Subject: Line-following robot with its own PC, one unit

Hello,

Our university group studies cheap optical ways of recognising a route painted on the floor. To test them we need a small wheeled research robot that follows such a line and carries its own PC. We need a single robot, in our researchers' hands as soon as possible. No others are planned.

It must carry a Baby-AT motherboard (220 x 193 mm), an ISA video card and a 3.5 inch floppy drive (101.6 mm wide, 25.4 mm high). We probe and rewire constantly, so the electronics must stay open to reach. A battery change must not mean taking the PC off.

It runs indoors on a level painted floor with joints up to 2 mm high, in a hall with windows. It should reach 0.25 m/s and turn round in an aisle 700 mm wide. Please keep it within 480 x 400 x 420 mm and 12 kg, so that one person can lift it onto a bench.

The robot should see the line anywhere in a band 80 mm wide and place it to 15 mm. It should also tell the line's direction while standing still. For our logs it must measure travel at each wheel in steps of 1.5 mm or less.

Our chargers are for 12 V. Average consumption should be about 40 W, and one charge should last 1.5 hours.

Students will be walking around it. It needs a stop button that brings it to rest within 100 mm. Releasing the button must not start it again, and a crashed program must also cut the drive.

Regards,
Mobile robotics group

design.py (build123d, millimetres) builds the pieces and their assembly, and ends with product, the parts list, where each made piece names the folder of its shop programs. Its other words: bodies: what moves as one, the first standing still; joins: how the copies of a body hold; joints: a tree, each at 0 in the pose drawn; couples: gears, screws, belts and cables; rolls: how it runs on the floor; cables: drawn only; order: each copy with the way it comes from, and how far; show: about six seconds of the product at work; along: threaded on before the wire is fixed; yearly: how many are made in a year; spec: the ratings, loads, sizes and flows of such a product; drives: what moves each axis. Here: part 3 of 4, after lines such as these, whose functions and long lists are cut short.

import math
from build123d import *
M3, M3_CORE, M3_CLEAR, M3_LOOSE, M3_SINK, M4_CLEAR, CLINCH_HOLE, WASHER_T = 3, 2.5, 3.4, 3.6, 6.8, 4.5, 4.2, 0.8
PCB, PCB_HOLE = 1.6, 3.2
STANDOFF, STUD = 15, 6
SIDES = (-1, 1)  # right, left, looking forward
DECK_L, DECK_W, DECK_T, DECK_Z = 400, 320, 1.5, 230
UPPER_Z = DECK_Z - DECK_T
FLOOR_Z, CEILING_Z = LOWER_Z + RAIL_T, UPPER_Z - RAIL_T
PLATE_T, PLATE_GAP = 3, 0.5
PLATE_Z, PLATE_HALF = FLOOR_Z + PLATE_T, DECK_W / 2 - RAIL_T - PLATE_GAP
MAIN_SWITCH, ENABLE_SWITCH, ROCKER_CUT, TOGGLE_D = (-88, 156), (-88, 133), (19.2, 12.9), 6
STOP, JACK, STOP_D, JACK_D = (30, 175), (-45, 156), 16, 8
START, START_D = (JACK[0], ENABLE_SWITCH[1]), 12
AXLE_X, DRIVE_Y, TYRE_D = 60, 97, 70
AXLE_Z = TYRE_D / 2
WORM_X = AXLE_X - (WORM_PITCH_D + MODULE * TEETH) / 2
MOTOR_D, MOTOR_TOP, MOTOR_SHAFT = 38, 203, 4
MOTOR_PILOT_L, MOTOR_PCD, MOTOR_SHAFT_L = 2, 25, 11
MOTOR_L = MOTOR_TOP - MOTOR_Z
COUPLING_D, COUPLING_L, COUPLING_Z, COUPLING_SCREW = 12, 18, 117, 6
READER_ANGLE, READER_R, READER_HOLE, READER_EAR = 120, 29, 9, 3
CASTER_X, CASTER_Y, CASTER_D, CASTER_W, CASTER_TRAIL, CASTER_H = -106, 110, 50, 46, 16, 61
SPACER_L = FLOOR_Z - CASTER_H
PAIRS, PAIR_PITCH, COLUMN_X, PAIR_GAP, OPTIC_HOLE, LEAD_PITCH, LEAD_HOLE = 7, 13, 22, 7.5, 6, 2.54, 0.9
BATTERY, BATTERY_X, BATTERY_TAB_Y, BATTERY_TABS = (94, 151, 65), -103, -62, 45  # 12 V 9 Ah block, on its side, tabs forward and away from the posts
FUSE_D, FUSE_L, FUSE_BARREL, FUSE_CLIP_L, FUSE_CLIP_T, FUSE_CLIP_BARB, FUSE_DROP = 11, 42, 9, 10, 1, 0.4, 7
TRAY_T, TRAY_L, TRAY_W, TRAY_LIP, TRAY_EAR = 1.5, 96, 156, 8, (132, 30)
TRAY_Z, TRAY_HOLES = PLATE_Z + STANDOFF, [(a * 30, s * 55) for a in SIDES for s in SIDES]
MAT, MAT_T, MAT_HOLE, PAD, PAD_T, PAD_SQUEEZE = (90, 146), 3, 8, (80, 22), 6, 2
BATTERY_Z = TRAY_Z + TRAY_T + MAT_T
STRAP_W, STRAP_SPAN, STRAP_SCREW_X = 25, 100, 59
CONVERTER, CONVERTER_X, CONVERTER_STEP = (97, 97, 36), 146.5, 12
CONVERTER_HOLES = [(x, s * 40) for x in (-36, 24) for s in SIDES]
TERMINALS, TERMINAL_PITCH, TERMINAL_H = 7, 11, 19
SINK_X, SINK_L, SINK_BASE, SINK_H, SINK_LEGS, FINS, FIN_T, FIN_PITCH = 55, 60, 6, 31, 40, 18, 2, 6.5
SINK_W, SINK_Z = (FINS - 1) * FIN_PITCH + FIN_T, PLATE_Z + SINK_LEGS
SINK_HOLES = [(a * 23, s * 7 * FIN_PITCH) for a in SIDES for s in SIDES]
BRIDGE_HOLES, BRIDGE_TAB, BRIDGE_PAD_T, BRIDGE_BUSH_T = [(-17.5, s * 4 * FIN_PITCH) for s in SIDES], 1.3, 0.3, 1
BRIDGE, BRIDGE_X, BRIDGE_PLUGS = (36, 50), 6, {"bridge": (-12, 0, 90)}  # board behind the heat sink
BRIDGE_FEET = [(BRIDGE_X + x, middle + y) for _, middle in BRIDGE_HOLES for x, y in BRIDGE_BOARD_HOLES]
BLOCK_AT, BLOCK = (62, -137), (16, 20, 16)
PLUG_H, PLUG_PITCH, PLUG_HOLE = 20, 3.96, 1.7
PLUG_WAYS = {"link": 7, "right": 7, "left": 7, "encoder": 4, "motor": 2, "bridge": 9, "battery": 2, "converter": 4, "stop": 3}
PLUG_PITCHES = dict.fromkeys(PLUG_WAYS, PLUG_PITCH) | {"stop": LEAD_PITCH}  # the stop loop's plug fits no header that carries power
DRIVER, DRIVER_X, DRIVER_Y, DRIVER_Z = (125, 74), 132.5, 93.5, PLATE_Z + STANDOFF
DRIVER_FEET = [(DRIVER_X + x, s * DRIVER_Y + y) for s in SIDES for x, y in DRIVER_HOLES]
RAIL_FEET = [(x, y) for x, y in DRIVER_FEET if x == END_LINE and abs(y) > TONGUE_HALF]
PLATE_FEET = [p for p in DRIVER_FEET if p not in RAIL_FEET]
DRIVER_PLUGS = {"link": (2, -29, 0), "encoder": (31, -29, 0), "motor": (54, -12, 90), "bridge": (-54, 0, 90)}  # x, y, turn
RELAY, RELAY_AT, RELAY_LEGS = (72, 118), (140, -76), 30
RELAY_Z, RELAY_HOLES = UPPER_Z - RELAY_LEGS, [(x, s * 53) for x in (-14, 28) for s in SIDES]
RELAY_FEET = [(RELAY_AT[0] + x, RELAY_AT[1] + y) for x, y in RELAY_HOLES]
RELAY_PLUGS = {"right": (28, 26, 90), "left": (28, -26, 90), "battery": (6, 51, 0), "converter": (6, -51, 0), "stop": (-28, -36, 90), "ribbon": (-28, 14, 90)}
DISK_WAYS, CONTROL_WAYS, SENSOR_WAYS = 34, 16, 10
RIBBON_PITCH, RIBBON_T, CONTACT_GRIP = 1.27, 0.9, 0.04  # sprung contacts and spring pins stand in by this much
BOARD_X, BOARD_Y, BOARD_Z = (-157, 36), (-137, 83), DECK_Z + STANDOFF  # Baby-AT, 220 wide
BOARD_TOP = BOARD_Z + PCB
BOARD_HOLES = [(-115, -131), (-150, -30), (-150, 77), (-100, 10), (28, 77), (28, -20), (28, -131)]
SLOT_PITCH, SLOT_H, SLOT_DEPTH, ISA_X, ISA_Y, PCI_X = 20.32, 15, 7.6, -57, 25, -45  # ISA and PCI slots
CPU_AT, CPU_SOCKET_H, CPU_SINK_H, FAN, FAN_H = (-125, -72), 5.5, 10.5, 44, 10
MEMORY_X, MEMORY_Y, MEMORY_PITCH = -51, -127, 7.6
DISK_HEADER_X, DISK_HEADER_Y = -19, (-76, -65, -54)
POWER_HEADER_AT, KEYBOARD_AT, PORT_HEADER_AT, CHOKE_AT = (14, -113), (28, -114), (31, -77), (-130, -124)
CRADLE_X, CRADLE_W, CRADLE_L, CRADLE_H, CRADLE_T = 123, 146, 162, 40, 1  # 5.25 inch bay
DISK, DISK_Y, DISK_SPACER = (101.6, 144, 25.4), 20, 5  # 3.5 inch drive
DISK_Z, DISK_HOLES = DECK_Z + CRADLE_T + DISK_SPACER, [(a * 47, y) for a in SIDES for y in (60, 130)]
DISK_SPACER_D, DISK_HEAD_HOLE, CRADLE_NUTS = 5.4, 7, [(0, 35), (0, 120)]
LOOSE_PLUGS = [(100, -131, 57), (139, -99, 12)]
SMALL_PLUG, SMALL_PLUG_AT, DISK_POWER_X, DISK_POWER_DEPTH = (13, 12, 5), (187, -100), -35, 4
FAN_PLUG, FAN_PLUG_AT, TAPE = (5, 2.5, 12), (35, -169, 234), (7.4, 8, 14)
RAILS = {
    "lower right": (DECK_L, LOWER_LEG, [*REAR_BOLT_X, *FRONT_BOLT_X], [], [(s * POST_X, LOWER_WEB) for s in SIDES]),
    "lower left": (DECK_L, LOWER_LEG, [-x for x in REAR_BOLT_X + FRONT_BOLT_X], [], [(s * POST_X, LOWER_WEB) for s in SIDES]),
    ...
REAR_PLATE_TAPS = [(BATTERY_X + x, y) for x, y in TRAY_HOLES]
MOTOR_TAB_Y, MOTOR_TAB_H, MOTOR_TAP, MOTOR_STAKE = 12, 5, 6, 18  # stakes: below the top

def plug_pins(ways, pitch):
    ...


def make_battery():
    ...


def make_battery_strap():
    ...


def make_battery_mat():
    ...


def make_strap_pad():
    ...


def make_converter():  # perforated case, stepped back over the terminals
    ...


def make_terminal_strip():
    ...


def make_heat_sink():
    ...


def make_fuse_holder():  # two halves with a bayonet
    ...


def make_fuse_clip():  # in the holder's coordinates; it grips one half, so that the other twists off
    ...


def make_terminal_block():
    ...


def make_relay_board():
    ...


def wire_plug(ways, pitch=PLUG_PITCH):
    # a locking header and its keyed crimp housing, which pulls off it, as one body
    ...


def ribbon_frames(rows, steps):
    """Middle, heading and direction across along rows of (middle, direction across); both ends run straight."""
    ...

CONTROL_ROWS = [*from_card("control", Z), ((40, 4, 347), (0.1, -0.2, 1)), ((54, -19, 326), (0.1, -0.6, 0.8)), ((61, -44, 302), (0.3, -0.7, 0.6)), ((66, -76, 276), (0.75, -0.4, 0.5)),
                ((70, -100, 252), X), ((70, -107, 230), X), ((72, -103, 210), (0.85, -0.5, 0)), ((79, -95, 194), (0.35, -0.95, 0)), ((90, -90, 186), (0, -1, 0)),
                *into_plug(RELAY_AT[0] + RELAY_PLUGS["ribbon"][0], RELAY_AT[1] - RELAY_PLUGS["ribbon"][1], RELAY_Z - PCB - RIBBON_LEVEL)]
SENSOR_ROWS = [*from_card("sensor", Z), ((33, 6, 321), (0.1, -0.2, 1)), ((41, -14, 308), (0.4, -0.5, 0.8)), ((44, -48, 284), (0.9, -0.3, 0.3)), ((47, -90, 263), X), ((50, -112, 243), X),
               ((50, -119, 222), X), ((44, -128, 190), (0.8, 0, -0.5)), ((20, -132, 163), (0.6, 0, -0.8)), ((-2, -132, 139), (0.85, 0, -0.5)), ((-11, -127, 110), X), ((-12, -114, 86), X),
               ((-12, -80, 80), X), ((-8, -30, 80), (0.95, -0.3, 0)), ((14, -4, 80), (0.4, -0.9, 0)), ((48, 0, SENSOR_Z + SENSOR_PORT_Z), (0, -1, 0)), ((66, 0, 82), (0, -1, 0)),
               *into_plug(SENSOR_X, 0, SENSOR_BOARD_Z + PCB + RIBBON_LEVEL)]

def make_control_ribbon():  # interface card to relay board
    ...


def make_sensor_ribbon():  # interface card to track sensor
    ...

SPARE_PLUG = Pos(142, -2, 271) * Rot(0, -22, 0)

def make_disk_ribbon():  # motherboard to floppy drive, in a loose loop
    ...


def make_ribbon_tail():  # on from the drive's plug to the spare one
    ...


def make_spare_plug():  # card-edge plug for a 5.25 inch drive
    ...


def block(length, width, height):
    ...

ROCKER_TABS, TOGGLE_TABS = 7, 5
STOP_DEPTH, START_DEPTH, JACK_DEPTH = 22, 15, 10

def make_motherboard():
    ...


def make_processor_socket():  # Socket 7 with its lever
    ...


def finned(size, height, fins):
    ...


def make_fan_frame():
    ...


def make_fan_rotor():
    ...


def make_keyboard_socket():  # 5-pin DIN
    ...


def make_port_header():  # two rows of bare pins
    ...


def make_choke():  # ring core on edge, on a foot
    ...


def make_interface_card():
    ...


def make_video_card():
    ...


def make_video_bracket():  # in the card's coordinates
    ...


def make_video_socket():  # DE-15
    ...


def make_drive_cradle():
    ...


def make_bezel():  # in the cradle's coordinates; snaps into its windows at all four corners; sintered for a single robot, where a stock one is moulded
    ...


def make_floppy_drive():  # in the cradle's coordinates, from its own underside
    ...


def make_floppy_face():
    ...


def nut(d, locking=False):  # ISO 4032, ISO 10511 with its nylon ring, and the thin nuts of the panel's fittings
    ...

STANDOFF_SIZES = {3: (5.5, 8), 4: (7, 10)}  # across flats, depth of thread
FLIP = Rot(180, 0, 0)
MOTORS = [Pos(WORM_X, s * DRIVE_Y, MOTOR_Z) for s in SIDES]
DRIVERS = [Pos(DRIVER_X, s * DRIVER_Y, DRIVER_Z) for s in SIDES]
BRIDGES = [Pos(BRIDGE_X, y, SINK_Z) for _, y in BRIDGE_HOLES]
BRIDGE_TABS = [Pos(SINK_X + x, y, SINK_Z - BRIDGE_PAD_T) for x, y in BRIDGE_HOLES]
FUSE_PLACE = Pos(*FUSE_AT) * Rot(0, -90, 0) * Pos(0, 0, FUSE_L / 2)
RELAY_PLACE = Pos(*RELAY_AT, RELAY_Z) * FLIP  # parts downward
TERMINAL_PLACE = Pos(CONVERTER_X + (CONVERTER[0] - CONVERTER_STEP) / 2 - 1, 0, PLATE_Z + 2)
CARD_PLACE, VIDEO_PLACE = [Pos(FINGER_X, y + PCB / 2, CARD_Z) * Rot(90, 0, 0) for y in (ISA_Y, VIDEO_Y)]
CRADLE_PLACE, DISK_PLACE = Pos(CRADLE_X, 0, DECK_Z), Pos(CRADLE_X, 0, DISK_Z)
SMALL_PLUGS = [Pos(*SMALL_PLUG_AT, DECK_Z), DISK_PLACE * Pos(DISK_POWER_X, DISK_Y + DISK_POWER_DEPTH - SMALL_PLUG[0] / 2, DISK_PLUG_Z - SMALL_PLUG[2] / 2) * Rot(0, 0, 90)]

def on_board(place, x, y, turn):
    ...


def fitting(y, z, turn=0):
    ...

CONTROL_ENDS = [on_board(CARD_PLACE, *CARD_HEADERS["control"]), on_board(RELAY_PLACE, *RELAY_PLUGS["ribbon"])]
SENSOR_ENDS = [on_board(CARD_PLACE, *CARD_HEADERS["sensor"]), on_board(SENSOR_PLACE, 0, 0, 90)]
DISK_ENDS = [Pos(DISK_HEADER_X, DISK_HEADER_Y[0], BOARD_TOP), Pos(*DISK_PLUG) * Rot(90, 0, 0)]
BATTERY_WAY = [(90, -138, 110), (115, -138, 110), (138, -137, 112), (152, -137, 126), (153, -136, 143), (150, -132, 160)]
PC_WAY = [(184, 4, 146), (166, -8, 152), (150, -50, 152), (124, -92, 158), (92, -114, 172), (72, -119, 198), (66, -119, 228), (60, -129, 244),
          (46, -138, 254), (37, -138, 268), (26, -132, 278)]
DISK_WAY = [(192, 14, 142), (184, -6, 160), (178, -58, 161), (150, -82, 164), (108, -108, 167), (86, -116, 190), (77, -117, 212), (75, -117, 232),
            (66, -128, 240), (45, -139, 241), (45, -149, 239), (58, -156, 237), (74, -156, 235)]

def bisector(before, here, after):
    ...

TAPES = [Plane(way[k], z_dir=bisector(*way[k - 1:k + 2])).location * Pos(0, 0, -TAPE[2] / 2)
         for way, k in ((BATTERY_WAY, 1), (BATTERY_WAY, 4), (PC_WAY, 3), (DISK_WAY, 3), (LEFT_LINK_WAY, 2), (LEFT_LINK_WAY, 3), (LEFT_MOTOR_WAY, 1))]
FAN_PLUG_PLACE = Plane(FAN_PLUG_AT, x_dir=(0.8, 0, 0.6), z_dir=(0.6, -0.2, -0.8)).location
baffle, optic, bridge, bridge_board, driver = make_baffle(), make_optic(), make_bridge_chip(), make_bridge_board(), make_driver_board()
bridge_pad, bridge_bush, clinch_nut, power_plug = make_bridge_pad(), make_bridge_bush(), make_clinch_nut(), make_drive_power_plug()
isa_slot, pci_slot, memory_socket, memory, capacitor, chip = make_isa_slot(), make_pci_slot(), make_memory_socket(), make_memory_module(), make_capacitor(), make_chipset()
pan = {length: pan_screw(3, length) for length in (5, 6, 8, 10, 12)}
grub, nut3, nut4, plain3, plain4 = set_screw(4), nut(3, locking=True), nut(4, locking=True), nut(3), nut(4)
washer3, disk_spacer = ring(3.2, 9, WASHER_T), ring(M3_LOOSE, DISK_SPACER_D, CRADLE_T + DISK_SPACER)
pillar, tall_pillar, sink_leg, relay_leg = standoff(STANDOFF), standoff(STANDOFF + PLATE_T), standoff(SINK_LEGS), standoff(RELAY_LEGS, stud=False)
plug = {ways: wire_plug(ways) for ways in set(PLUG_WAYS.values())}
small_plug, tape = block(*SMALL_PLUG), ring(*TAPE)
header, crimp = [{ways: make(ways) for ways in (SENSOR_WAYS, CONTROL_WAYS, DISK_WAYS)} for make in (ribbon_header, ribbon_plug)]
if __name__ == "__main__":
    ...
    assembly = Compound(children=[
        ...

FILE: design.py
        *[Pos(x, y, TRAY_Z + TRAY_T) * pan[6] for x, y in REAR_PLATE_TAPS],  # Tray screw
        Pos(BATTERY_X, 0, TRAY_Z + TRAY_T) * make_battery_mat(),  # Battery mat-1
        Pos(BATTERY_X, 0, BATTERY_Z) * make_battery(),  # Battery-1
        FUSE_PLACE * make_fuse_holder(),  # Fuse holder-1
        FUSE_PLACE * make_fuse_clip(),  # Fuse clip-1
        Pos(BATTERY_X, 0, BATTERY_Z + BATTERY[2] - PAD_SQUEEZE) * make_strap_pad(),  # Strap pad-1
        Pos(BATTERY_X, 0, TRAY_Z + TRAY_T) * make_battery_strap(),  # Battery strap-1
        *[Pos(BATTERY_X + s * STRAP_SCREW_X, 0, TRAY_Z + 2 * TRAY_T) * clinch_nut for s in SIDES],  # Strap nut
        *[Pos(BATTERY_X + s * STRAP_SCREW_X, 0, TRAY_Z) * FLIP * pan[5] for s in SIDES],  # Strap screw
        Pos(CONVERTER_X, 0, PLATE_Z) * make_converter(),  # Converter-1
        TERMINAL_PLACE * make_terminal_strip(),  # Converter terminals-1
        *[Pos(CONVERTER_X + x, y, FLOOR_Z) * FLIP * pan[6] for x, y in CONVERTER_HOLES],  # Converter screw
        Pos(SINK_X, 0, SINK_Z) * make_heat_sink(),  # Heat sink-1
        *[Pos(SINK_X + x, y, SINK_Z) * FLIP * sink_leg for x, y in SINK_HOLES],  # Sink standoff
        *[Pos(SINK_X + x, y, FLOOR_Z) * FLIP * pan[8] for x, y in SINK_HOLES],  # Sink screw
        *[Pos(x, y, FLOOR_Z) * FLIP * pan[8] for x, y in BRIDGE_FEET],  # Sink screw
        *[Pos(x, y, SINK_Z) * FLIP * sink_leg for x, y in BRIDGE_FEET],  # Bridge standoff
        *[place * bridge_board for place in BRIDGES],  # Bridge board
        *[Pos(x, y, SINK_Z + PCB) * nut3 for x, y in BRIDGE_FEET],  # Bridge nut
        *[place * Pos(0, 0, BRIDGE_PAD_T) * bridge_pad for place in BRIDGE_TABS],  # Bridge pad
        *[place * bridge for place in BRIDGE_TABS],  # Bridge chip
        *[place * Pos(0, 0, -BRIDGE_TAB) * bridge_bush for place in BRIDGE_TABS],  # Bridge bush
        *[place * Pos(0, 0, -BRIDGE_TAB - BRIDGE_BUSH_T) * FLIP * pan[8] for place in BRIDGE_TABS],  # Bridge screw
        Pos(*BLOCK_AT, PLATE_Z) * make_terminal_block(),  # Terminal block-1
        Pos(*BLOCK_AT, PLATE_Z + 6) * pan[10],  # Block screw-1
        *[Pos(x, y, PLATE_Z) * pillar for x, y in PLATE_FEET],  # Driver standoff
        *[Pos(x, y, FLOOR_Z) * tall_pillar for x, y in RAIL_FEET],  # Rail standoff
        *[place * driver for place in DRIVERS],  # Driver board
        *[Pos(x, y, DRIVER_Z + PCB) * pan[6] for x, y in DRIVER_FEET],  # Driver screw
        *[on_board(place, *DRIVER_PLUGS["link"]) * plug[7] for place in DRIVERS],  # Link plug
        *[on_board(RELAY_PLACE, *RELAY_PLUGS[name]) * plug[7] for name in ("right", "left")],  # Link plug
        *[on_board(place, *DRIVER_PLUGS["encoder"]) * plug[4] for place in DRIVERS],  # Encoder plug
        *[on_board(place, *DRIVER_PLUGS["motor"]) * plug[2] for place in DRIVERS],  # Power plug
        on_board(RELAY_PLACE, *RELAY_PLUGS["battery"]) * plug[2],  # Power plug-3
        on_board(RELAY_PLACE, *RELAY_PLUGS["converter"]) * plug[4],  # Converter plug-1
        on_board(RELAY_PLACE, *RELAY_PLUGS["stop"]) * wire_plug(PLUG_WAYS["stop"], PLUG_PITCHES["stop"]),  # Stop plug-1
        *[on_board(place, *DRIVER_PLUGS["bridge"]) * plug[9] for place in DRIVERS],  # Bridge plug
        *[on_board(place, *BRIDGE_PLUGS["bridge"]) * plug[9] for place in BRIDGES],  # Bridge plug
        RELAY_PLACE * make_relay_board(),  # Relay board-1
        *[Pos(x, y, RELAY_Z) * relay_leg for x, y in RELAY_FEET],  # Relay standoff
        *[Pos(x, y, DECK_Z) * pan[6] for x, y in RELAY_FEET],  # Relay screw
        *[Pos(x, y, RELAY_Z - PCB) * FLIP * pan[6] for x, y in RELAY_FEET],  # Relay screw

        *[Pos(x, y, DECK_Z) * pillar for x, y in BOARD_HOLES],  # PC standoff
        *[Pos(x, y, UPPER_Z) * FLIP * nut3 for x, y in BOARD_HOLES],  # PC nut
        *[Pos(x, y, BOARD_TOP) * pan[6] for x, y in BOARD_HOLES],  # PC screw
        Pos(0, 0, BOARD_Z) * make_motherboard(),  # Motherboard-1
        *[Pos(ISA_X, ISA_Y + k * SLOT_PITCH, BOARD_TOP) * isa_slot for k in range(3)],  # ISA slot
        *[Pos(PCI_X, ISA_Y - 3 - k * SLOT_PITCH, BOARD_TOP) * pci_slot for k in (1, 2, 3)],  # PCI slot
        *[Pos(MEMORY_X, MEMORY_Y + k * MEMORY_PITCH, BOARD_TOP) * memory_socket for k in range(4)],  # Memory socket
        *[Pos(MEMORY_X, MEMORY_Y + k * MEMORY_PITCH, BOARD_TOP + 2) * memory for k in range(2)],  # Memory module
        Pos(*CPU_AT, BOARD_TOP) * Rot(0, 0, 180) * make_processor_socket(),  # Processor socket-1
        Pos(*CPU_AT, BOARD_TOP + CPU_SOCKET_H) * block(49.5, 49.5, 2),  # Processor-1
        Pos(*CPU_AT, BOARD_TOP + CPU_SOCKET_H + 2) * finned(50, CPU_SINK_H - 2, 12),  # Processor sink-1
        Pos(*CPU_AT, BOARD_TOP + CPU_SOCKET_H + CPU_SINK_H) * make_fan_frame(),  # Fan frame-1
        Pos(*CPU_AT, BOARD_TOP + CPU_SOCKET_H + CPU_SINK_H + 4.7) * make_fan_rotor(),  # Fan rotor-1
        *[Pos(x, y, BOARD_TOP) * chip for x, y in ((-111, -14), (-69, -66))],  # Chipset
        Pos(-141, -119, BOARD_TOP) * block(16, 16, 3),  # Cache chip-1
        Pos(*CHOKE_AT, BOARD_TOP) * make_choke(),  # Regulator choke-1
        Pos(*PORT_HEADER_AT, BOARD_TOP) * make_port_header(),  # Port header-1
        Pos(-139, 35, BOARD_TOP) * block(14, 35, 10),  # Clock module-1
        Pos(-120, -117, BOARD_TOP) * finned(13, 14, 3),  # Regulator sink-1
        *[Pos(x, y, BOARD_TOP) * capacitor for x, y in ((-152, -130), (-150, 3), (-94, -38), (-88, -72), (-88, -84), (28, -94))],  # Board capacitor
        Pos(*KEYBOARD_AT, BOARD_TOP) * make_keyboard_socket(),  # Keyboard socket-1
        Pos(*POWER_HEADER_AT, BOARD_TOP) * Rot(0, 0, 90) * wire_plug(12),  # PC power plug-1
        *[Pos(DISK_HEADER_X, y, BOARD_TOP) * header[DISK_WAYS] for y in DISK_HEADER_Y],  # Disk header
        CARD_PLACE * make_interface_card(),  # Interface card-1
        VIDEO_PLACE * make_video_card(),  # Video card-1
        VIDEO_PLACE * make_video_bracket(),  # Video bracket-1
        VIDEO_PLACE * make_video_socket(),  # Video socket-1
        CRADLE_PLACE * make_drive_cradle(),  # Drive cradle-1

        CRADLE_PLACE * make_bezel(),  # Bezel-1
        *[CRADLE_PLACE * Pos(x, y) * disk_spacer for x, y in DISK_HOLES],  # Disk spacer
        *[CRADLE_PLACE * Pos(x, y) * FLIP * pan[10] for x, y in DISK_HOLES],  # Disk screw
        *[CRADLE_PLACE * Pos(x, y, CRADLE_T) * clinch_nut for x, y in CRADLE_NUTS],  # Cradle nut
        *[CRADLE_PLACE * Pos(x, y, -DECK_T) * FLIP * pan[5] for x, y in CRADLE_NUTS],  # Cradle screw
        DISK_PLACE * make_floppy_drive(),  # Floppy drive-1
        DISK_PLACE * Pos(0, DISK_Y + DISK[1]) * make_floppy_face(),  # Floppy face-1
        DISK_ENDS[1] * header[DISK_WAYS],  # Floppy header-1
        *[place * header[CONTROL_WAYS] for place in CONTROL_ENDS],  # Control header
        *[place * header[SENSOR_WAYS] for place in SENSOR_ENDS],  # Sensor header
        *[place * crimp[CONTROL_WAYS] for place in CONTROL_ENDS],  # Control ribbon plug
        *[place * crimp[SENSOR_WAYS] for place in SENSOR_ENDS],  # Sensor ribbon plug
        *[place * crimp[DISK_WAYS] for place in DISK_ENDS],  # Disk ribbon plug
        Pos() * make_control_ribbon(),  # Control ribbon-1
        Pos() * make_sensor_ribbon(),  # Sensor ribbon-1
        Pos() * make_disk_ribbon(),  # Disk ribbon-1
        Pos() * make_ribbon_tail(),  # Ribbon tail-1
        SPARE_PLUG * make_spare_plug(),  # Spare disk plug-1
        *[Pos(x, y, DECK_Z) * Rot(0, 0, turn) * power_plug for x, y, turn in LOOSE_PLUGS],  # Drive power plug
        *[place * small_plug for place in SMALL_PLUGS],  # Small power plug
        FAN_PLUG_PLACE * block(*FAN_PLUG),  # Fan plug-1
        *[place * tape for place in TAPES],  # Loom tape
    ])

# ---------------------------------------------------------------- product

UP, DOWN, FORE, AFT, LEFT, RIGHT = (0, 0, 1), (0, 0, -1), (1, 0, 0), (-1, 0, 0), (0, 1, 0), (0, -1, 0)
OUTWARD, INWARD = {1: RIGHT, 2: LEFT}, {1: LEFT, 2: RIGHT}
SIDE_NAME = {1: "right", 2: "left"}


def named(piece, first=1, last=None):
    return [f"{piece}-{n}" for n in range(first, (last or first) + 1)]


def put(copies, way=UP, travel=60):
    return {"put": copies, "from": way, "travel": travel}


def group(name, steps, way=UP, travel=150):
    return [{"group": name, "steps": steps}, put([f"@{name}"], way, travel)]


def made(name, material, finish, **more):
    return {name: {"folder": name.lower().replace(" ", "_"), "material": material, "finish": finish, **more}}


def bought(name, what, finish, material, grams, **more):
    return {name: {"bought": what, "finish": finish, "material": material, "grams": grams, **more}}


def thread(start, end, male=False, d=M3, pitch=0.5):
    return {"male": male, "d": d, "pitch": pitch, "from": start, "to": end}


def with_nut(name, nut_name, what, finish, material, grams, d, reach):
    return bought(name, what, finish, material, grams, threads=[thread((0, 0, 0), (0, 0, reach), True, d, 0.75)]) | bought(
        nut_name, f"thin panel nut M{d} x 0.75", "nickel", "brass", round(nut(d).volume * 8.5 / 1000, 1), threads=[thread((0, 0, 0), (0, 0, 2 if d < STOP_D else 3), False, d, 0.75)])


def standoff_piece(name, length, stud=True, finish="brass", material="brass C360", d=M3):
    (flats, depth), pitch, density = STANDOFF_SIZES[d], {3: 0.5, 4: 0.7}[d], 2.7 if material == "aluminium" else 8.5
    threads = [thread((0, 0, length), (0, 0, length - depth), False, d, pitch), thread((0, 0, 0), (0, 0, -STUD if stud else depth), stud, d, pitch)]
    return bought(name, f"hexagon standoff M{d} x {length}, {'male-female' if stud else 'female-female'}", finish, material, round(0.8 * flats**2 * length * density / 1000, 1), threads=threads)


SECTION, SHEET, ALLOY, BRONZE, ACETAL = "aluminium 6063-T6", "aluminium 5052-H32", "alloy steel 42CrMo4", "phosphor bronze", "acetal (POM)"
WHITE, BLACK, RIBBON_GREY, PCB_GREEN = "#f2f0e8 plastic", "black plastic", "#c4c4d4 plastic", "#2f4a38 plastic"
MOTOR = "brushed DC motor 38 mm, 12 V 10 W, 22 mN m at 1.1 A, 22 mN m/A, 1.8 ohm, ball bearings, with suppressor capacitor"
BEARING = "ball bearing 634-2Z, 4 x 16 x 5"
CASTER = "hooded twin-wheel swivel castor 50 mm with plate, 30 kg"
PC = "Baby-AT Pentium motherboard 5 V 15 W with processor and memory"
COOLER = "Socket 7 cooler, self-adhesive heat sink with fan 12 V 1 W"
VIDEO = "ISA VGA card 5 V 2 W"
FLOPPY = "3.5 inch floppy drive 5 V 2 W"
SUPPLY = "enclosed DC-DC converter 12 V in, 5 V 6 A, 12 V 1 A and -12 V 0.1 A out, 43 W, with under-voltage cut-out"
FLOPPY_CABLE, CONTROL_CABLE, SENSOR_CABLE = [f"ribbon cable {ways}-way with IDC plugs" for ways in (DISK_WAYS, CONTROL_WAYS, SENSOR_WAYS)]
PC_PARTS = {  # count, finish, grams each
    "Motherboard": (1, "#4a5238 plastic", 210), "ISA slot": (3, BLACK, 20), "PCI slot": (3, WHITE, 12), "Memory socket": (4, WHITE, 6), "Memory module": (2, PCB_GREEN, 14),
    "Processor socket": (1, WHITE, 20), "Processor": (1, "#50484e plastic", 25),
    "Chipset": (2, "#3c4048 plastic", 5), "Cache chip": (1, "#3c4048 plastic", 2), "Clock module": (1, "#55555c plastic", 9), "Regulator sink": (1, "black paint", 4),
    "Board capacitor": (6, "#30343c plastic", 1), "Keyboard socket": (1, "#e4e4e0 paint", 7), "PC power plug": (1, WHITE, 9), "Disk header": (3, BLACK, 4),
    "Regulator choke": (1, "#a8483c plastic", 2), "Port header": (1, "#b8a050 plastic", 1),
}
STANDARD = {  # screws that go into tapped metal or plain nuts get thread-locker, which is no join of its own here
    "Corner screw": "ISO10642 M3x6", "Post screw": "ISO7045 M3x12", "Deck screw": "ISO7045 M3x5", "Plate bolt": "ISO7045 M4x12", "Plate nut": "ISO10511 M4",
    "Panel nut": "CLINCH M3", "Panel screw": "ISO7045 M3x8", "Bracket bolt": "ISO7045 M3x12", "Bracket nut": "ISO10511 M3", "Shaft clip": "DIN6799 3.2", "Motor screw": "ISO4762 M3x40",
    "Coupling screw": "ISO4026 M3x4", "Disc screw": "ISO4026 M3x4", "Axle clip": "DIN6799 5", "Hub screw": "ISO7045 M3x8",
    "Switch screw": "ISO7045 M3x10", "Reader nut": "ISO4032 M3", "Caster bolt": "ISO7045 M4x10", "Caster nut": "ISO4032 M4", "Box screw": "ISO7045 M3x5", "Baffle screw": "ISO7045 M3x8",
    "Sensor board screw": "ISO7045 M3x8", "Tray screw": "ISO7045 M3x6", "Strap nut": "CLINCH M3", "Strap screw": "ISO7045 M3x5", "Converter screw": "ISO7045 M3x6",
    "Sink screw": "ISO7045 M3x8", "Bridge screw": "ISO7045 M3x8", "Bridge nut": "ISO10511 M3", "Block screw": "ISO7045 M3x10", "Driver screw": "ISO7045 M3x6", "Relay screw": "ISO7045 M3x6",
    "PC nut": "ISO10511 M3", "PC screw": "ISO7045 M3x6", "Disk screw": "ISO7045 M3x10", "Cradle nut": "CLINCH M3", "Cradle screw": "ISO7045 M3x5",
}
PIECES = {name: {"bought": size} for name, size in STANDARD.items()}
for entry in [
    *[made(f"{name.capitalize()} rail", SECTION, "aluminium") for name in RAILS],
    made("Corner plate", "mild steel S235", "zinc steel"),
    made("Post", SECTION, "aluminium"),
    made("Deck", SHEET, "white paint"),
    *[made(name, SHEET, "aluminium") for name in ("Front plate", "Rear plate", "Rear panel", "Battery tray")],
    made("Battery strap", SHEET, "grey paint"),
    made("Edge trim", "rubber EPDM", "black rubber"),
    made("Gear bracket", SECTION, "aluminium"),
    made("Axle bush", BRONZE, "bronze"),
    made("Foot bush", BRONZE, "bronze"),
    made("Motor mount", "aluminium 6061-T6", "aluminium"),
    made("Worm shaft", ALLOY, "steel"),
    made("Axle", ALLOY, "steel"),
    made("Wheel hub", ACETAL, "#e6eef4 plastic"),
    made("Tyre", "rubber NR", "#8c8884 plastic"),
    made("Encoder disc", "aluminium 6061-T6", "black anodised aluminium"),
    made("Sensor box", SHEET, "white paint", inside="black paint"),
    made("Baffle", ACETAL, BLACK),
    made("Battery mat", "rubber EPDM", "black rubber"),
    made("Strap pad", "foam", "black rubber"),
    made("Heat sink", SECTION, "black anodised aluminium"),
    made("Drive cradle", "galvanised steel DX51D", "zinc steel"),
    made("Bezel", "PA12", "#e8e2c8 plastic"),
    made("Sensor board", "FR4", PCB_GREEN),
    made("Driver board", "FR4", PCB_GREEN),
    made("Bridge board", "FR4", PCB_GREEN),
    made("Relay board", "FR4", PCB_GREEN),
    made("Interface card", "FR4", "#a8969c plastic"),
    bought("Motor", MOTOR, "zinc steel", "steel", 180, threads=[thread((0, s * MOTOR_PCD / 2, 0), (0, s * MOTOR_PCD / 2, MOTOR_TAP)) for s in SIDES]),
    bought("Motor rotor", MOTOR, "steel", "steel", 100),
    bought("Coupling", "flexible slit coupling 12 x 18, bores 4, 0.4 N m", "aluminium", "aluminium", 4,
           threads=[thread((COUPLING_D / 2, 0, s * COUPLING_SCREW), (MOTOR_SHAFT / 2, 0, s * COUPLING_SCREW)) for s in SIDES]),
    bought("Bearing outer ring", BEARING, "steel", "bearing steel 100Cr6", 4),
    bought("Bearing inner ring", BEARING, "steel", "bearing steel 100Cr6", 1.4),
    bought("Bearing circlip", "internal circlip DIN 472 16 x 1", "blackened steel", "spring steel", 0.5, flexible=True),
    bought("Worm", "catalogue worm, module 0.5, one start, pitch diameter 8, bore 4, case-hardened, flanks ground", "steel", "case-hardening steel 16MnCr5", 4.5),
    bought("Worm pin", "slotted spring pin ISO 8752 1.5 x 8", "blackened steel", "spring steel", 0.1),
    bought("Worm wheel", "catalogue worm wheel, module 0.5, 40 teeth, throated, bore 6, boss cross-drilled 2, tin bronze CuSn12", "brass", BRONZE, 28),
    bought("Gear pin", "slotted spring pin ISO 8752 2 x 12", "blackened steel", "spring steel", 0.2),
    bought("Axle shim", "shim ring DIN 988 6 x 12 x 0.5, or 0.2 to 0.8 as fitted", "steel", "steel", 0.3),
    bought("Optical switch", "two-channel slotted optical switch 5 V, channels 0.76 apart, side mounted", BLACK, "PC", 4),
    bought("Grommet", "rubber grommet 9 x 3", "black rubber", "rubber", 0.5),
    bought("Hatch edging", "rubber edging strip for 1.5 sheet, 200 long", "#c8c8cc plastic", "rubber", 2),
    bought("Port edging", "rubber edging strip for 1 sheet, 65 long", "#c8c8cc plastic", "rubber", 0.6),
    bought("Drive pin", "slotted spring pin ISO 8752 2 x 14", "blackened steel", "spring steel", 0.2),
    bought("Hub washer", "large washer ISO 7093 M3", "blackened steel", "steel", 0.4),
    bought("Caster plate", CASTER, "zinc steel", "steel", 40),
    bought("Caster body", CASTER, BLACK, "PA6", 25),
    bought("Caster wheels", CASTER, BLACK, "PA6", 35),
    bought("Infrared emitter", "infrared LED 5 mm, 940 nm, narrow beam, 1.3 V 40 mA 0.05 W", "#8a9ab8 plastic", "epoxy", 0.3),
    bought("Infrared detector", "phototransistor 5 mm with daylight filter", BLACK, "epoxy", 0.3),
    bought("Battery", "sealed lead-acid battery 12 V 9 Ah, 151 x 65 x 94", "#9a9aa8 plastic", "ABS", 2600),
    bought("Converter", SUPPLY, "#eeeeea paint", "aluminium", 330, threads=[thread((x, y, 0), (x, y, 5)) for x, y in CONVERTER_HOLES]),
    bought("Converter terminals", SUPPLY, BLACK, "PA6", 20),
    bought("Bridge chip", "H-bridge TLE5205-2, 5.3 to 40 V, 5 A, with an open state and freewheel diodes, 0.8 W lost", BLACK, "epoxy", 2),
    bought("Bridge pad", "insulating thermal pad for TO-220", "#9a9aa0 plastic", "silicone", 0.1),
    bought("Bridge bush", "insulating bush for TO-220", WHITE, "PA6-GF30", 0.1),
    bought("Terminal block", "screw terminal block 2-way 15 A", "#dcdcd0 plastic", "PA6", 8),
    bought("Main switch", "two-pole rocker switch 10 A, snap-in", BLACK, "PA6", 5),
    with_nut("Motor switch", "Switch nut", "toggle switch 3 A", "chrome", "brass", 5, TOGGLE_D, 5),
    bought("Fuse holder", "in-line fuse holder with slow 6.3 A fuse 5 x 20", BLACK, "PA6", 6),
    bought("Fuse clip", "self-adhesive cable clip for 9", WHITE, "PA6", 0.7),
    with_nut("Stop button", "Button nut", "latching stop button 16 mm, normally closed, 3 A", "#c0281e plastic", "PA6", 14, STOP_D, -10),
    with_nut("Start button", "Start nut", "momentary push button 12 mm, normally open, 1 A", "#2e8b46 plastic", "PA6", 5, START_D, -8),
    with_nut("Charging socket", "Socket nut", "insulated DC socket 5.5 x 2.1, 3 A", BLACK, "brass", 4, JACK_D, -8),
    *[bought(name, f"locking header and crimp plug {ways}", WHITE, "PA6", grams)
      for name, ways, grams in (("Link plug", "7-way 3.96, 7 A", 4.5), ("Encoder plug", "4-way 3.96, 7 A", 3), ("Power plug", "2-way 3.96, 7 A", 2), ("Bridge plug", "9-way 3.96, 7 A", 5.5),
                                ("Converter plug", "4-way 3.96, 7 A", 3), ("Stop plug", "3-way 2.54, 4 A", 1.3))],
    bought("Control header", "box header 16-way", "#77777e plastic", "PBT-GF30", 2),
    bought("Sensor header", "box header 10-way", "#77777e plastic", "PBT-GF30", 1.5),
    *[bought(name, what, RIBBON_GREY, "PVC", grams, flexible=True)
      for name, what, grams in (("Control ribbon", CONTROL_CABLE, 9), ("Sensor ribbon", SENSOR_CABLE, 14), ("Disk ribbon", FLOPPY_CABLE, 32), ("Ribbon tail", FLOPPY_CABLE, 2))],
    *[bought(name, what, finish, "PBT-GF30", grams) for name, what, finish, grams in (("Control ribbon plug", CONTROL_CABLE, RIBBON_GREY, 2), ("Sensor ribbon plug", SENSOR_CABLE, RIBBON_GREY, 1.5),
                                                                                      ("Disk ribbon plug", FLOPPY_CABLE, BLACK, 4), ("Spare disk plug", FLOPPY_CABLE, BLACK, 8))],
    bought("Drive power plug", "disk drive power plug 4-way 5.08", WHITE, "PA6", 4),
    bought("Small power plug", "floppy drive power plug 4-way 2.5", WHITE, "PA6", 1),
    bought("Fan plug", "in-line plug and socket 2-way 2.54", BLACK, "PA6", 0.3),
    bought("Loom tape", "paper tape wrap, cable tag", "#e4dcd0 paint", "paper", 0.1),
    *[bought(name, PC, finish, "FR4" if name == "Motherboard" else "plastic", grams) for name, (_, finish, grams) in PC_PARTS.items()],
    bought("Processor sink", COOLER, "#d06a22 paint", "aluminium", 28),
    bought("Fan frame", COOLER, BLACK, "PBT-GF30", 12),
    bought("Fan rotor", COOLER, BLACK, "PBT-GF30", 6),
    bought("Video card", VIDEO, PCB_GREEN, "FR4", 70),
    bought("Video bracket", VIDEO, "zinc steel", "steel", 18),
    bought("Video socket", VIDEO, BLACK, "PBT-GF30", 7),
    bought("Floppy drive", FLOPPY, "#c8c8d4 paint", "steel", 400, threads=[thread((x, y, 0), (x, y, 6)) for x, y in DISK_HOLES]),
    bought("Floppy face", FLOPPY, "#e8e2c8 plastic", "ABS", 10),
    bought("Floppy header", FLOPPY, BLACK, "PBT-GF30", 4),
    bought("Disk spacer", "self-clinching through standoff 5.4 x 3.6 x 6, its head flush in the sheet", "zinc steel", "steel", 0.6),
    standoff_piece("Tray standoff", STANDOFF),
    standoff_piece("Driver standoff", STANDOFF),
    standoff_piece("Rail standoff", STANDOFF + PLATE_T),
    standoff_piece("Sink standoff", SINK_LEGS),
    standoff_piece("Bridge standoff", SINK_LEGS),
    standoff_piece("Caster spacer", SPACER_L, finish="aluminium", material="aluminium", d=4),
    standoff_piece("Relay standoff", RELAY_LEGS, stud=False),
    standoff_piece("PC standoff", STANDOFF, finish="nickel"),
]:
    PIECES.update(entry)


def drive_steps(n):
    """One wheel's drive, from its bracket to its tyre. Worm, wheel and bushes get lithium EP grease, and again every 50 hours."""
    one, pair, side = lambda piece: named(piece, n), lambda piece: named(piece, 2 * n - 1, 2 * n), SIDE_NAME[n]
    return [
        *group(f"{side} bracket", [put(one("Gear bracket")), put(pair("Axle bush")[:1], RIGHT, 15), put(pair("Axle bush")[1:], LEFT, 15), put(one("Foot bush"), UP, 90)], DOWN, 100),
        put(pair("Bracket bolt")),
        {"put": pair("Bracket nut"), "path": [(0, 0, -10), (35, 0, 0)]},
        {"group": f"{side} worm", "steps": [put(one("Worm shaft")), put(one("Worm"), DOWN, 30), put(one("Worm pin"), AFT, 15), put(pair("Shaft clip")[:1], FORE, 15),
                                            put(one("Bearing outer ring") + one("Bearing inner ring"), UP, 30), put(pair("Shaft clip")[1:], FORE, 15)]},
        *group(f"{side} mount", [put(one("Motor mount")), put([f"@{side} worm"], UP, 120), put(one("Bearing circlip"), UP, 40), put(one("Coupling"), UP, 40), put(pair("Coupling screw")[:1], AFT, 25)]),
        put(one("Motor") + one("Motor rotor")),
        put(pair("Motor screw"), DOWN, 130),
        put(pair("Coupling screw")[1:], AFT, 25),  # last, so that nothing pushes or pulls on the motor's shaft
        put(one("Worm wheel"), FORE, 50),
        put(one("Axle"), OUTWARD[n], 120),
        put(one("Gear pin"), FORE, 30),
        # The shims are picked in steps of 0.1, so that the worm marks the middle of the wheel's teeth and the axle floats by 0.1
        put(pair("Axle shim")[:1], INWARD[n], 30),
        put(pair("Axle shim")[1:], OUTWARD[n], 40),
        put(pair("Axle clip"), AFT, 40),
        put(one("Encoder disc"), INWARD[n], 20),
        put(one("Disc screw"), FORE, 30),
        put(one("Optical switch"), (math.cos(math.radians(READER_ANGLE)), 0, math.sin(math.radians(READER_ANGLE))), 14),
        {"put": pair("Reader nut"), "path": [tuple(6 * v for v in OUTWARD[n]), (-45, 0, 0)]},
        put(pair("Switch screw"), INWARD[n], 30),
        put(one("Drive pin"), FORE, 30),
        *group(f"{side} wheel", [put(one("Wheel hub")), put(one("Tyre"), INWARD[n], 40)], OUTWARD[n], 50),
        put(one("Hub washer"), OUTWARD[n], 20),
        put(one("Hub screw"), OUTWARD[n], 20),
    ]


def caster_steps(n):
    """The spacers' studs are nutted to the caster on the bench, so that it goes under the plate as one and is screwed on from above."""
    four = lambda piece: named(piece, 4 * n - 3, 4 * n)
    bench = [put([f"Caster {part}-{n}" for part in ("plate", "body", "wheels")]), *[put(four("Caster nut")[k::2], way, 12) for k, way in enumerate((RIGHT, LEFT))], put(four("Caster spacer"))]
    return [*group(f"{SIDE_NAME[n]} caster", bench, DOWN, 60), put(four("Caster bolt"))]


def bridge_steps(n):
    two = lambda piece: named(piece, 2 * n - 1, 2 * n)
    bench = [put(named("Bridge board", n)), put(named("Bridge chip", n), DOWN), put(named("Bridge plug", n + 2)), put(two("Bridge standoff"), DOWN), put(two("Bridge nut"))]
    return [put(named("Bridge pad", n), DOWN), *group(f"{SIDE_NAME[n]} bridge", bench, DOWN), put(named("Bridge bush", n), DOWN), put(named("Bridge screw", n), DOWN)]


def driver_steps(n):
    plugs = [f"{piece}-{n}" for piece in ("Link plug", "Encoder plug", "Power plug", "Bridge plug")]
    return group(f"{SIDE_NAME[n]} driver", [put(named("Driver board", n)), put(plugs)])


OPTICS = named("Infrared emitter", 1, 2 * PAIRS) + named("Infrared detector", 1, 2 * PAIRS)
RELAY_BOARD_PLUGS = named("Link plug", 3, 4) + ["Power plug-3", "Converter plug-1", "Stop plug-1", "Control header-2"]
ORDER = [
    put(["Lower right rail-1", "Lower left rail-1"]),
    put(["Lower front rail-1"], FORE), put(["Lower rear rail-1"], AFT),
    put(named("Corner plate", 1, 4)), put(named("Corner screw", 1, 16), DOWN),
    put(["Front plate-1", "Rear plate-1"]), put(named("Plate bolt", 1, 8)), put(named("Plate nut", 1, 8), DOWN),
    put(named("Grommet", 1, 2)),
    *drive_steps(1), *drive_steps(2),
    *caster_steps(1), *caster_steps(2),
    put(["Converter-1", "Converter terminals-1"]), put(named("Converter screw", 1, 4), DOWN),
    *group("heat sink", [put(["Heat sink-1"]), *bridge_steps(1), *bridge_steps(2), put(named("Sink standoff", 1, 4), DOWN)]),
    put(named("Sink screw", 1, 8), DOWN, 20),
    {"group": "sensor head", "steps": [put(["Sensor board-1"]), put(OPTICS, DOWN), put(["Sensor header-2"]), put(named("Baffle", 1, 2), DOWN), put(named("Sensor board screw", 1, 4))]},
    {"group": "sensor", "steps": [put(["Sensor box-1"]), put(["Port edging-1"], AFT, 10), put(["@sensor head"]), put(named("Baffle screw", 1, 2), RIGHT), put(named("Baffle screw", 3, 4), LEFT)]},
    {"put": ["@sensor"], "path": [(0, 0, -4), (170, 0, 0)]},
    put(named("Box screw", 1, 4), DOWN),
    put(["Terminal block-1"]), put(["Block screw-1"]),
    put(named("Driver standoff", 1, 6) + named("Rail standoff", 1, 2) + named("Tray standoff", 1, 4)),
    *driver_steps(1), *driver_steps(2), put(named("Driver screw", 1, 8)),
    put(["Edge trim-1"]),
    put(["Battery tray-1"]), put(named("Tray screw", 1, 4)), put(["Battery mat-1"]),
    *group("rear panel", [put(["Rear panel-1"]), put([*named("Panel nut", 1, 4), "Motor switch-1"], FORE), put(["Main switch-1", "Stop button-1", "Start button-1", "Charging socket-1", "Switch nut-1"], AFT),
                          put(["Button nut-1", "Start nut-1", "Socket nut-1"], FORE)]),
    put(named("Panel screw", 1, 2), AFT),
    put(named("Post", 1, 4), UP, 150), put(named("Post screw", 1, 2), RIGHT), put(named("Post screw", 3, 4), LEFT),
    *group("upper deck", [
        put(named("Upper side rail", 1, 2)), put(["Upper front rail-1"], FORE), put(["Upper rear rail-1"], AFT),
        put(named("Corner plate", 5, 8), DOWN), put(named("Corner screw", 17, 32)),
        put(["Deck-1"]), put(named("Deck screw", 1, 6)), put(["Hatch edging-1"], UP, 10), put(["Fuse clip-1"], DOWN),
        put(named("PC standoff", 1, len(BOARD_HOLES))), put(named("PC nut", 1, len(BOARD_HOLES)), DOWN),
        *group("cradle", [put(["Drive cradle-1"]), put(named("Disk spacer", 1, 4), DOWN), put(named("Cradle nut", 1, 2)),
                          put(["Floppy drive-1", "Floppy face-1", "Floppy header-1"]), put(named("Disk screw", 1, 4), DOWN), put(["Bezel-1"], LEFT)]),
        put(named("Cradle screw", 1, 2), DOWN),
        put(named("Relay standoff", 1, 4), DOWN), put(named("Relay screw", 1, 4)),
        *group("relay board", [put(["Relay board-1"]), put(RELAY_BOARD_PLUGS, DOWN)], DOWN), put(named("Relay screw", 5, 8), DOWN),
    ]),
    put(named("Post screw", 5, 6), RIGHT), put(named("Post screw", 7, 8), LEFT), put(named("Panel screw", 3, 4), AFT),
    put([copy for name, (count, _, _) in PC_PARTS.items() for copy in named(name, 1, count)]), put(named("PC screw", 1, len(BOARD_HOLES))),
    put(["Processor sink-1", "Fan frame-1", "Fan rotor-1"]),
    put(["Video card-1", "Video bracket-1", "Video socket-1"], UP, 130),
    *group("interface card", [put(["Interface card-1"]), put(["Control header-1", "Sensor header-1"], RIGHT)]),
    {"put": ["Sensor ribbon-1", *named("Sensor ribbon plug", 1, 2)], "in_place": "threaded"},
    {"put": ["Control ribbon-1", *named("Control ribbon plug", 1, 2)], "in_place": "threaded"},
    {"put": ["Disk ribbon-1", "Ribbon tail-1", "Spare disk plug-1", *named("Disk ribbon plug", 1, 2)], "in_place": "threaded"},
    put([*named("Drive power plug", 1, 2), "Small power plug-1"]), put(["Small power plug-2"], RIGHT, 10),
    put(["Fan plug-1"], RIGHT, 20), {"put": named("Loom tape", 1, len(TAPES)), "in_place": "wound"},
    # The battery goes in last, between the left posts, and is changed the same way, with the main switch off; only its plain back passes the post
    {"put": ["Battery-1"], "path": [(0, 0, 8), (20, 0, 0), (0, 250, 0)]},
    {"put": ["Fuse holder-1"], "path": [(0, 0, -28), (0, -90, 0)]},
    {"group": "strap", "steps": [put(["Battery strap-1"]), put(named("Strap nut", 1, 2), UP, 20), put(["Strap pad-1"], DOWN, 80)]},
    {"put": ["@strap"], "path": [(0, 0, 3), (0, 95, 0), (45, 0, 0), (0, 90, 0)]},
    put(named("Strap screw", 1, 2), DOWN, 40),
]

JOINS = [
    *[[bush, f"Gear bracket-{n}", "press"] for n in (1, 2) for bush in named("Axle bush", 2 * n - 1, 2 * n) + named("Foot bush", n)],
    *[[f"{pin}-{n}", f"{piece}-{n}", "press"] for n in (1, 2) for pin, piece in (("Drive pin", "Axle"), ("Gear pin", "Axle"), ("Gear pin", "Worm wheel"), ("Worm pin", "Worm shaft"), ("Worm pin", "Worm"))],
    *[[f"Tyre-{n}", f"Wheel hub-{n}", "press"] for n in (1, 2)],  # stretched on, which also swells it a little
    *[[copy, "Rear panel-1", "press"] for copy in named("Panel nut", 1, 4)],
    *[[copy, "Battery strap-1", "press"] for copy in named("Strap nut", 1, 2)],
    *[[copy, "Drive cradle-1", "press"] for copy in named("Disk spacer", 1, 4) + named("Cradle nut", 1, 2)],
    ["Main switch-1", "Rear panel-1", "snap"],
    *[[copy, "Sensor board-1", "solder"] for copy in OPTICS + ["Sensor header-2"]],
    *[[f"{piece}-{n}", f"Driver board-{n}", "solder"] for n in (1, 2) for piece in ("Link plug", "Encoder plug", "Power plug", "Bridge plug")],
    *[[copy, f"Bridge board-{n}", "solder"] for n in (1, 2) for copy in named("Bridge chip", n) + named("Bridge plug", n + 2)],
    *[[copy, "Relay board-1", "solder"] for copy in RELAY_BOARD_PLUGS],
    *[[copy, "Interface card-1", "solder"] for copy in ("Control header-1", "Sensor header-1")],
    # Plugs and cards are held by their sprung contacts, and the video bracket by its two jack screws
    *[[f"{cable} ribbon plug-{n}", f"{cable} header-{n}", "press"] for cable in ("Control", "Sensor") for n in (1, 2)],
    ["Disk ribbon plug-1", "Disk header-1", "press"], ["Disk ribbon plug-2", "Floppy header-1", "press"], ["Small power plug-2", "Floppy drive-1", "press"],
    ["Interface card-1", "ISA slot-1", "press"], ["Video card-1", "ISA slot-3", "press"],
    ["Video socket-1", "Video card-1", "solder"], ["Video bracket-1", "Video socket-1", "crimp"],
    ["Bezel-1", "Drive cradle-1", "snap"],
    ["Processor sink-1", "Processor-1", "glue"], ["Fuse clip-1", "Deck-1", "glue"], ["Fuse holder-1", "Fuse clip-1", "snap"],
    ["Edge trim-1", "Lower front rail-1", "glue"], ["Strap pad-1", "Battery strap-1", "glue"], ["Battery mat-1", "Battery tray-1", "glue"],
    *[[copy, "Deck-1", "rests"] for copy in named("Drive power plug", 1, 2) + ["Small power plug-1"]],
]

BODIES, JOINTS = {"chassis": ["Lower right rail-1"], "fan": ["Fan rotor-1"]}, [{"name": "fan", "type": "hinge", "on": "chassis", "moves": "fan", "at": (*CPU_AT, BOARD_TOP + CPU_SOCKET_H + CPU_SINK_H), "axis": UP}]
for n, s in enumerate(SIDES, 1):
    wheel, shaft, swivel, roller = [f"{SIDE_NAME[n]} {link}" for link in ("wheel", "worm", "swivel", "caster")]
    BODIES[wheel] = [f"{piece}-{n}" for piece in ("Axle", "Worm wheel", "Gear pin", "Drive pin", "Wheel hub", "Tyre", "Hub washer", "Hub screw", "Encoder disc", "Disc screw")]
    BODIES[wheel] += named("Axle shim", 2 * n - 1, 2 * n) + named("Axle clip", 2 * n - 1, 2 * n)
    BODIES[shaft] = [f"{piece}-{n}" for piece in ("Motor rotor", "Coupling", "Worm shaft", "Worm", "Worm pin", "Bearing inner ring")]
    BODIES[shaft] += named("Coupling screw", 2 * n - 1, 2 * n) + named("Shaft clip", 2 * n - 1, 2 * n)
    BODIES[swivel], BODIES[roller] = named("Caster body", n), named("Caster wheels", n)
    JOINTS += [
        {"name": wheel, "type": "hinge", "on": "chassis", "moves": wheel, "at": (AXLE_X, s * DRIVE_Y, AXLE_Z), "axis": LEFT},
        {"name": shaft, "type": "hinge", "on": "chassis", "moves": shaft, "at": (WORM_X, s * DRIVE_Y, AXLE_Z), "axis": UP},
        {"name": swivel, "type": "hinge", "on": "chassis", "moves": swivel, "at": (CASTER_X, s * CASTER_Y, CASTER_H), "axis": UP},
        {"name": roller, "type": "hinge", "on": swivel, "moves": roller, "at": (CASTER_X - CASTER_TRAIL, s * CASTER_Y, CASTER_D / 2), "axis": LEFT},
    ]

RED, YELLOW, BLUE, ORANGE, GREY, CREAM = [f"{colour} plastic" for colour in ("#c0282e", "#e0b830", "#4a7cc8", "#e07828", "#9a9aa0", "#dcd8a8")]
LINK_COLOURS, DRIVE_COLOURS = (RED, BLACK, ORANGE, YELLOW, BLUE, WHITE, GREY), (YELLOW, BLACK, BLACK, RED)


def contacts(place, points, way):
    """Ends of wires on a piece, with the way they leave it."""
    return [((place * Pos(*point)).position, (place * Pos(*way)).position - place.position) for point in points]


def plug_contacts(board, name, plugs):
    return contacts(on_board(board, *plugs[name]), [(pin.X, 0, PLUG_H) for pin in plug_pins(PLUG_WAYS[name], PLUG_PITCHES[name])], UP)


def tabs(place, pitch, depth, pole=0):
    return contacts(fitting(*place), [(s * pitch / 2, pole, -depth) for s in SIDES], DOWN)


def cable(d, colour, places):
    return {"d": d, "finish": colour, "through": [["chassis", *[[round(v, 2) for v in vector] for vector in place]] for place in places]}


def edge_cores(ways, rows):
    frames = list(ribbon_frames(rows, 4))
    return [cable(RIBBON_T, RIBBON_GREY, [(middle + across * s * (ways - 1) * RIBBON_PITCH / 2, heading) for middle, heading, across in frames]) for s in SIDES]


def loom(d, colours, starts, way, ends):
    """Wires that leave their contacts straight and run side by side through the places of way."""
    count, spine = len(colours), [starts[0][0], *map(Vector, way), ends[0][0]]
    spread, across, frames = (0.58 * d / math.sin(math.pi / count) if count > 1 else 0), Vector(0.3, 0.5, 0.8), []
    for before, here, after in zip(spine, spine[1:], spine[2:]):
        heading = bisector(before, here, after)
        across = (across - heading * across.dot(heading)).normalized()
        frames.append((here, heading, across))
    wires = []
    for k, (colour, (start, leaves), (end, enters)) in enumerate(zip(colours, starts, ends)):
        middle = [(here + across.rotate(Axis((0, 0, 0), heading), 360 * k / count) * spread, heading) for here, heading, across in frames]
        wires.append(cable(d, colour, [(start, leaves), *middle, (end, -enters)]))
    return wires


def wire(d, colour, start, way, end):
    return loom(d, [colour], [start], way, [end])


MINUS, PLUS = contacts(Pos(BATTERY_X, BATTERY_TAB_Y, BATTERY_Z), [(BATTERY[0] / 2 + 5, 0, (BATTERY[2] + s * BATTERY_TABS) / 2) for s in SIDES], FORE)
FUSE_IN, FUSE_OUT = [contacts(FUSE_PLACE, [(0, 0, s * FUSE_L / 2)], (0, 0, s))[0] for s in SIDES]
STOP_LUGS, START_LUGS, JACK_LUGS = [tabs(place, d / 2, depth + 4) for place, d, depth in ((STOP, STOP_D, STOP_DEPTH), (START, START_D, START_DEPTH), (JACK, JACK_D, JACK_DEPTH))]
(PLUS_OUT, PLUS_IN), (MINUS_OUT, MINUS_IN) = [tabs(MAIN_SWITCH, ROCKER_TABS, 16, s * ROCKER_TABS / 2) for s in SIDES]
ENABLE_LUGS = tabs(ENABLE_SWITCH, TOGGLE_TABS, 15.5)
BLOCK_IN, BLOCK_OUT = [contacts(Pos(*BLOCK_AT, PLATE_Z), [(a * BLOCK[0] / 2, s * (BLOCK[1] - 6.5) / 2, 8) for s in SIDES], (a, 0, 0)) for a in SIDES]
SCREWS = contacts(TERMINAL_PLACE, [(1, (k - (TERMINALS - 1) / 2) * TERMINAL_PITCH, TERMINAL_H - 2) for k in range(TERMINALS)], UP)  # in +, in -, -12 V, 0 V, 0 V, +12 V, +5 V
RELAY_PINS = {name: plug_contacts(RELAY_PLACE, name, RELAY_PLUGS) for name in RELAY_PLUGS if name in PLUG_WAYS}
RIGHT_PINS, LEFT_PINS = [{name: plug_contacts(place, name, DRIVER_PLUGS) for name in DRIVER_PLUGS if name in PLUG_WAYS} for place in DRIVERS]
PC_PINS = contacts(Pos(*POWER_HEADER_AT, BOARD_TOP), [(0, pin.X, PLUG_H) for pin in plug_pins(12, PLUG_PITCH)], UP)  # AT: power good, +5 V, +12 V, -12 V, 0 V
(FIRST_IN, FIRST_OUT), (SECOND_IN, SECOND_OUT) = [[contacts(Pos(x, y, DECK_Z) * Rot(0, 0, turn), [(a * 14, pin.X, 3.75) for pin in plug_pins(4, 5.08)], (a, 0, 0)) for a in SIDES]
                                                  for x, y, turn in LOOSE_PLUGS]
SMALL_PINS, FLOPPY_PINS = [contacts(place, [(-SMALL_PLUG[0] / 2, pin.X, SMALL_PLUG[2] / 2) for pin in plug_pins(4, 2.5)], AFT) for place in SMALL_PLUGS]
MOTOR_LUGS = [contacts(place, [(0, s * MOTOR_TAB_Y, MOTOR_L - 3 + MOTOR_TAB_H) for s in SIDES], UP) for place in MOTORS]
FAN_PINS = contacts(Pos(*CPU_AT, BOARD_TOP + CPU_SOCKET_H + CPU_SINK_H), [(FAN / 2, y, FAN_H / 2) for y in (-6, -4)], FORE)
FAN_PLUG_IN, FAN_PLUG_OUT = [contacts(FAN_PLUG_PLACE, [(pin.X, 0, z) for pin in plug_pins(2, LEAD_PITCH)], way) for z, way in ((0, DOWN), (FAN_PLUG[2], UP))]

# Rails
#   Battery 12 V 9 Ah > slow 6.3 A fuse, 90 from its tab > two-pole main switch > terminal block > relay board: 3.3 A running, 7 A at most, in wire 2.6 thick.
#   The charging socket lies behind the fuse, and the converter cuts out before the battery is flat.
#   Converter, from the relay board, 2.2 A in: +5 V 4 A and +12 V 0.3 A for motherboard, cards, floppy drive, sensor and fan; -12 V 0.1 A for the motherboard.
#   Motor rail, 9.7 to 12.7 V, 2 x 2.4 A at most: a soft-start transistor and the relay's contact in series, then the 7-way link cables and a 3 A fuse on each driver board.
#   Logic rail 12 V, 2 x 0.1 A, fused at 0.5 A and live during a stop: each driver board makes 5 V of it for its encoder and current limit.
#   The sensor board makes 5 V from the 12 V 0.1 A of its ribbon.
# Loads and inputs
#   Motors: one TLE5205 (5 A, from 5.3 V) each, on a bridge board at the heat sink; four power and five signal wires to its driver board, and from there a red and a black lead.
#   The driver board limits the current to 2.4 A and the motor's mean voltage to 7.8 V, and a resettable fuse that holds 1.1 A cuts off a motor that stays stalled.
#   Without a pulse the bridge is open, and a change of direction holds it open for a second: the motor is never braked, and the robot coasts for about 160 mm, or 180 from 0.31 m/s.
#   Pulse width, at 1 kHz, and direction: interface card > control ribbon > relay board > link cable > driver board. The worms hold; there are no brakes.
#   Encoders: optical switch > four wires through a grommet > quadrature decoder on the driver board > link cable > relay board > control ribbon > the card's counters.
#   Track sensor: each detector's dark level is taken off before its amplifier > sensor ribbon > the card's trimmed amplifiers and its converter.
#   Stop button and motor switch: in series with the relay's coil and the card's watchdog; any of the three opens both the contact and the transistor.
#   Start button: across the relay's first contact, by which the coil holds itself; after a stop, or switching on, the motors have no power until it is pressed.
#   Power good: a supervisor on the relay board watches +5 V through a thin red wire, and lets the motherboard go by the white one, 0.3 s after it is up.
#   Fan: 12 V 0.1 A from the first drive power plug, through an in-line plug.
#   The right link cable is too short to reach the left one's header; battery, converter and stop loop each have a plug of another size.
# Wires end on tabs in insulated push-on receptacles, and on screws in crimped forks, which are not drawn
CABLES = [
    *wire(2.6, RED, PLUS, [(-41, -67, 177), (-38, -82, 200), (-47, -97, 218)], FUSE_IN),
    *wire(2.6, RED, FUSE_OUT, [(-126, -99, 211), (-146, -96, 184), (-162, -92, 164)], PLUS_IN),
    *wire(2.6, BLACK, MINUS, [(-41, -68, 131), (-38, -80, 146), (-52, -85, 167), (-80, -83, 173), (-130, -83, 171), (-162, -84, 161)], MINUS_IN),
    *wire(2.6, WHITE, PLUS_OUT, [(-165, -99, 156), (-150, -124, 169), (-130, -135, 169), (-109, -135, 153), (-96, -135, 123), (-72, -135, 109), (-53, -135, 124), (-65, -133, 149),
                                     (-91, -124, 151), (-93, -104, 138), (-62, -96, 126), (-28, -108, 134), (5, -118, 146), (24, -126, 135), (38, -130, 114)], BLOCK_IN[1]),
    *wire(2.6, BLUE, MINUS_OUT, [(-166, -89, 148), (-157, -106, 146), (-140, -128, 157), (-114, -129, 146), (-111, -134, 129), (-108, -137, 108), (-88, -126, 105), (-64, -132, 105),
                             (-32, -140, 114), (-8, -141, 136), (12, -142, 135), (34, -143, 116)], BLOCK_IN[0]),
    *loom(2.6, (BLACK, CREAM), BLOCK_OUT, BATTERY_WAY, RELAY_PINS["battery"]),
    *wire(1.6, RED, JACK_LUGS[1], [(-171, -52, 163), (-163, -72, 169), (-168, -88, 164)], PLUS_IN),
    *wire(1.6, BLACK, JACK_LUGS[0], [(-171, -52, 154), (-164, -68, 157), (-170, -81, 159)], MINUS_IN),

    *wire(2, BLACK, RELAY_PINS["stop"][0], [(102, -52, 167), (90, -60, 185), (40, -68, 178), (0, -78, 172), (-20, -88, 150), (-27, -88, 132), (-42, -88, 116), (-70, -88, 108), (-120, -86, 108),
                                            (-158, -84, 110), (-176, -60, 114), (-182, -5, 140), (-172, 8, 158), (-156, 21, 164), (-160, 29, 170)], STOP_LUGS[0]),
    *wire(1.6, BLUE, STOP_LUGS[1], [(-160, 22, 184), (-166, -10, 188), (-180, -56, 180), (-174, -72, 151), (-167, -80, 138)], ENABLE_LUGS[1]),
    *wire(1.6, BLUE, ENABLE_LUGS[0], [(-164, -98, 135), (-148, -120, 147), (-126, -127, 143), (-100, -129, 133), (-82, -130, 129), (-68, -129, 112), (-50, -118, 105), (-15, -100, 106),
                                      (8, -80, 135), (30, -64, 168), (80, -62, 171), (104, -48, 163)], RELAY_PINS["stop"][1]),
    *wire(1.6, BLUE, ENABLE_LUGS[0], [(-170, -82, 127), (-163, -68, 129), (-166, -52, 135)], START_LUGS[1]),

    *wire(1.6, BLUE, START_LUGS[0], [(-165, -45, 124), (-155, -44, 110), (-135, -44, 106), (-70, -46, 106), (-40, -60, 108), (-14, -76, 118), (6, -76, 137), (30, -61, 165), (80, -59.5, 168),
                                     (103, -51, 160)], RELAY_PINS["stop"][2]),

    *loom(2.2, (BLACK, RED), RELAY_PINS["converter"][1:3], [(156, -27, 158), (178, -28, 146)], SCREWS[1::-1]),
    *wire(1.2, RED, RELAY_PINS["converter"][0], [(146, -18, 158), (168, 6, 147), (186, 28, 138)], SCREWS[6]),
    *loom(2, (BLUE, BLACK, YELLOW, RED), [SCREWS[k] for k in (2, 3, 5, 6)], PC_WAY, [PC_PINS[k] for k in (3, 4, 2, 1)]),
    *loom(1.7, DRIVE_COLOURS, [SCREWS[k] for k in (5, 4, 4, 6)], DISK_WAY, FIRST_IN),
    *loom(1.7, DRIVE_COLOURS, FIRST_OUT, [(112, -99, 236), (105, -86, 240), (89, -86, 242), (89, -102, 243), (106, -108, 244)], SECOND_IN),
    *loom(1.2, DRIVE_COLOURS, SECOND_OUT, [(167, -96, 234)], SMALL_PINS),
    *loom(1.4, DRIVE_COLOURS, SECOND_OUT, [(171, -83, 237), (193, -72, 240), (202, -58, 245), (196, -42, 251), (182, -36, 247), (172, -46, 238), (180, -62, 234), (160, -78, 234), (120, -74, 234),
                                           (96, -48, 234), (88, -18, 239)], FLOPPY_PINS),
    *loom(1.2, (RED, BLACK), FAN_PINS, [(-92, -86, 273), (-82, -110, 277), (-69, -136, 276), (-55, -146, 266), (-40, -144, 251), (-16, -142, 243), (8, -143, 239), (26, -150, 241), (28, -163, 243)], FAN_PLUG_IN),
    *loom(1.2, (RED, BLACK), FAN_PLUG_OUT, [(51, -172, 221), (59, -172, 228), (69, -172, 228), (74, -169, 233), (77, -162, 236)], FIRST_IN[:2]),
    *wire(1.8, WHITE, PC_PINS[0], [(19, -143, 275), (23, -152, 262), (18, -153, 247), (0, -155, 247), (-6, -162, 241), (3, -171, 230), (15, -170, 230), (17, -165, 240), (6, -156, 254),
                                   (-9, -157, 255), (-11, -162, 243), (3, -172, 226), (23, -164, 204), (50, -146, 192), (120, -140, 190), (178, -140, 186), (187, -118, 168), (187, -70, 158),
                                   (174, -38, 158), (157, -27, 163)], RELAY_PINS["converter"][3]),  # power good

    *edge_cores(CONTROL_WAYS, CONTROL_ROWS), *edge_cores(SENSOR_WAYS, SENSOR_ROWS),
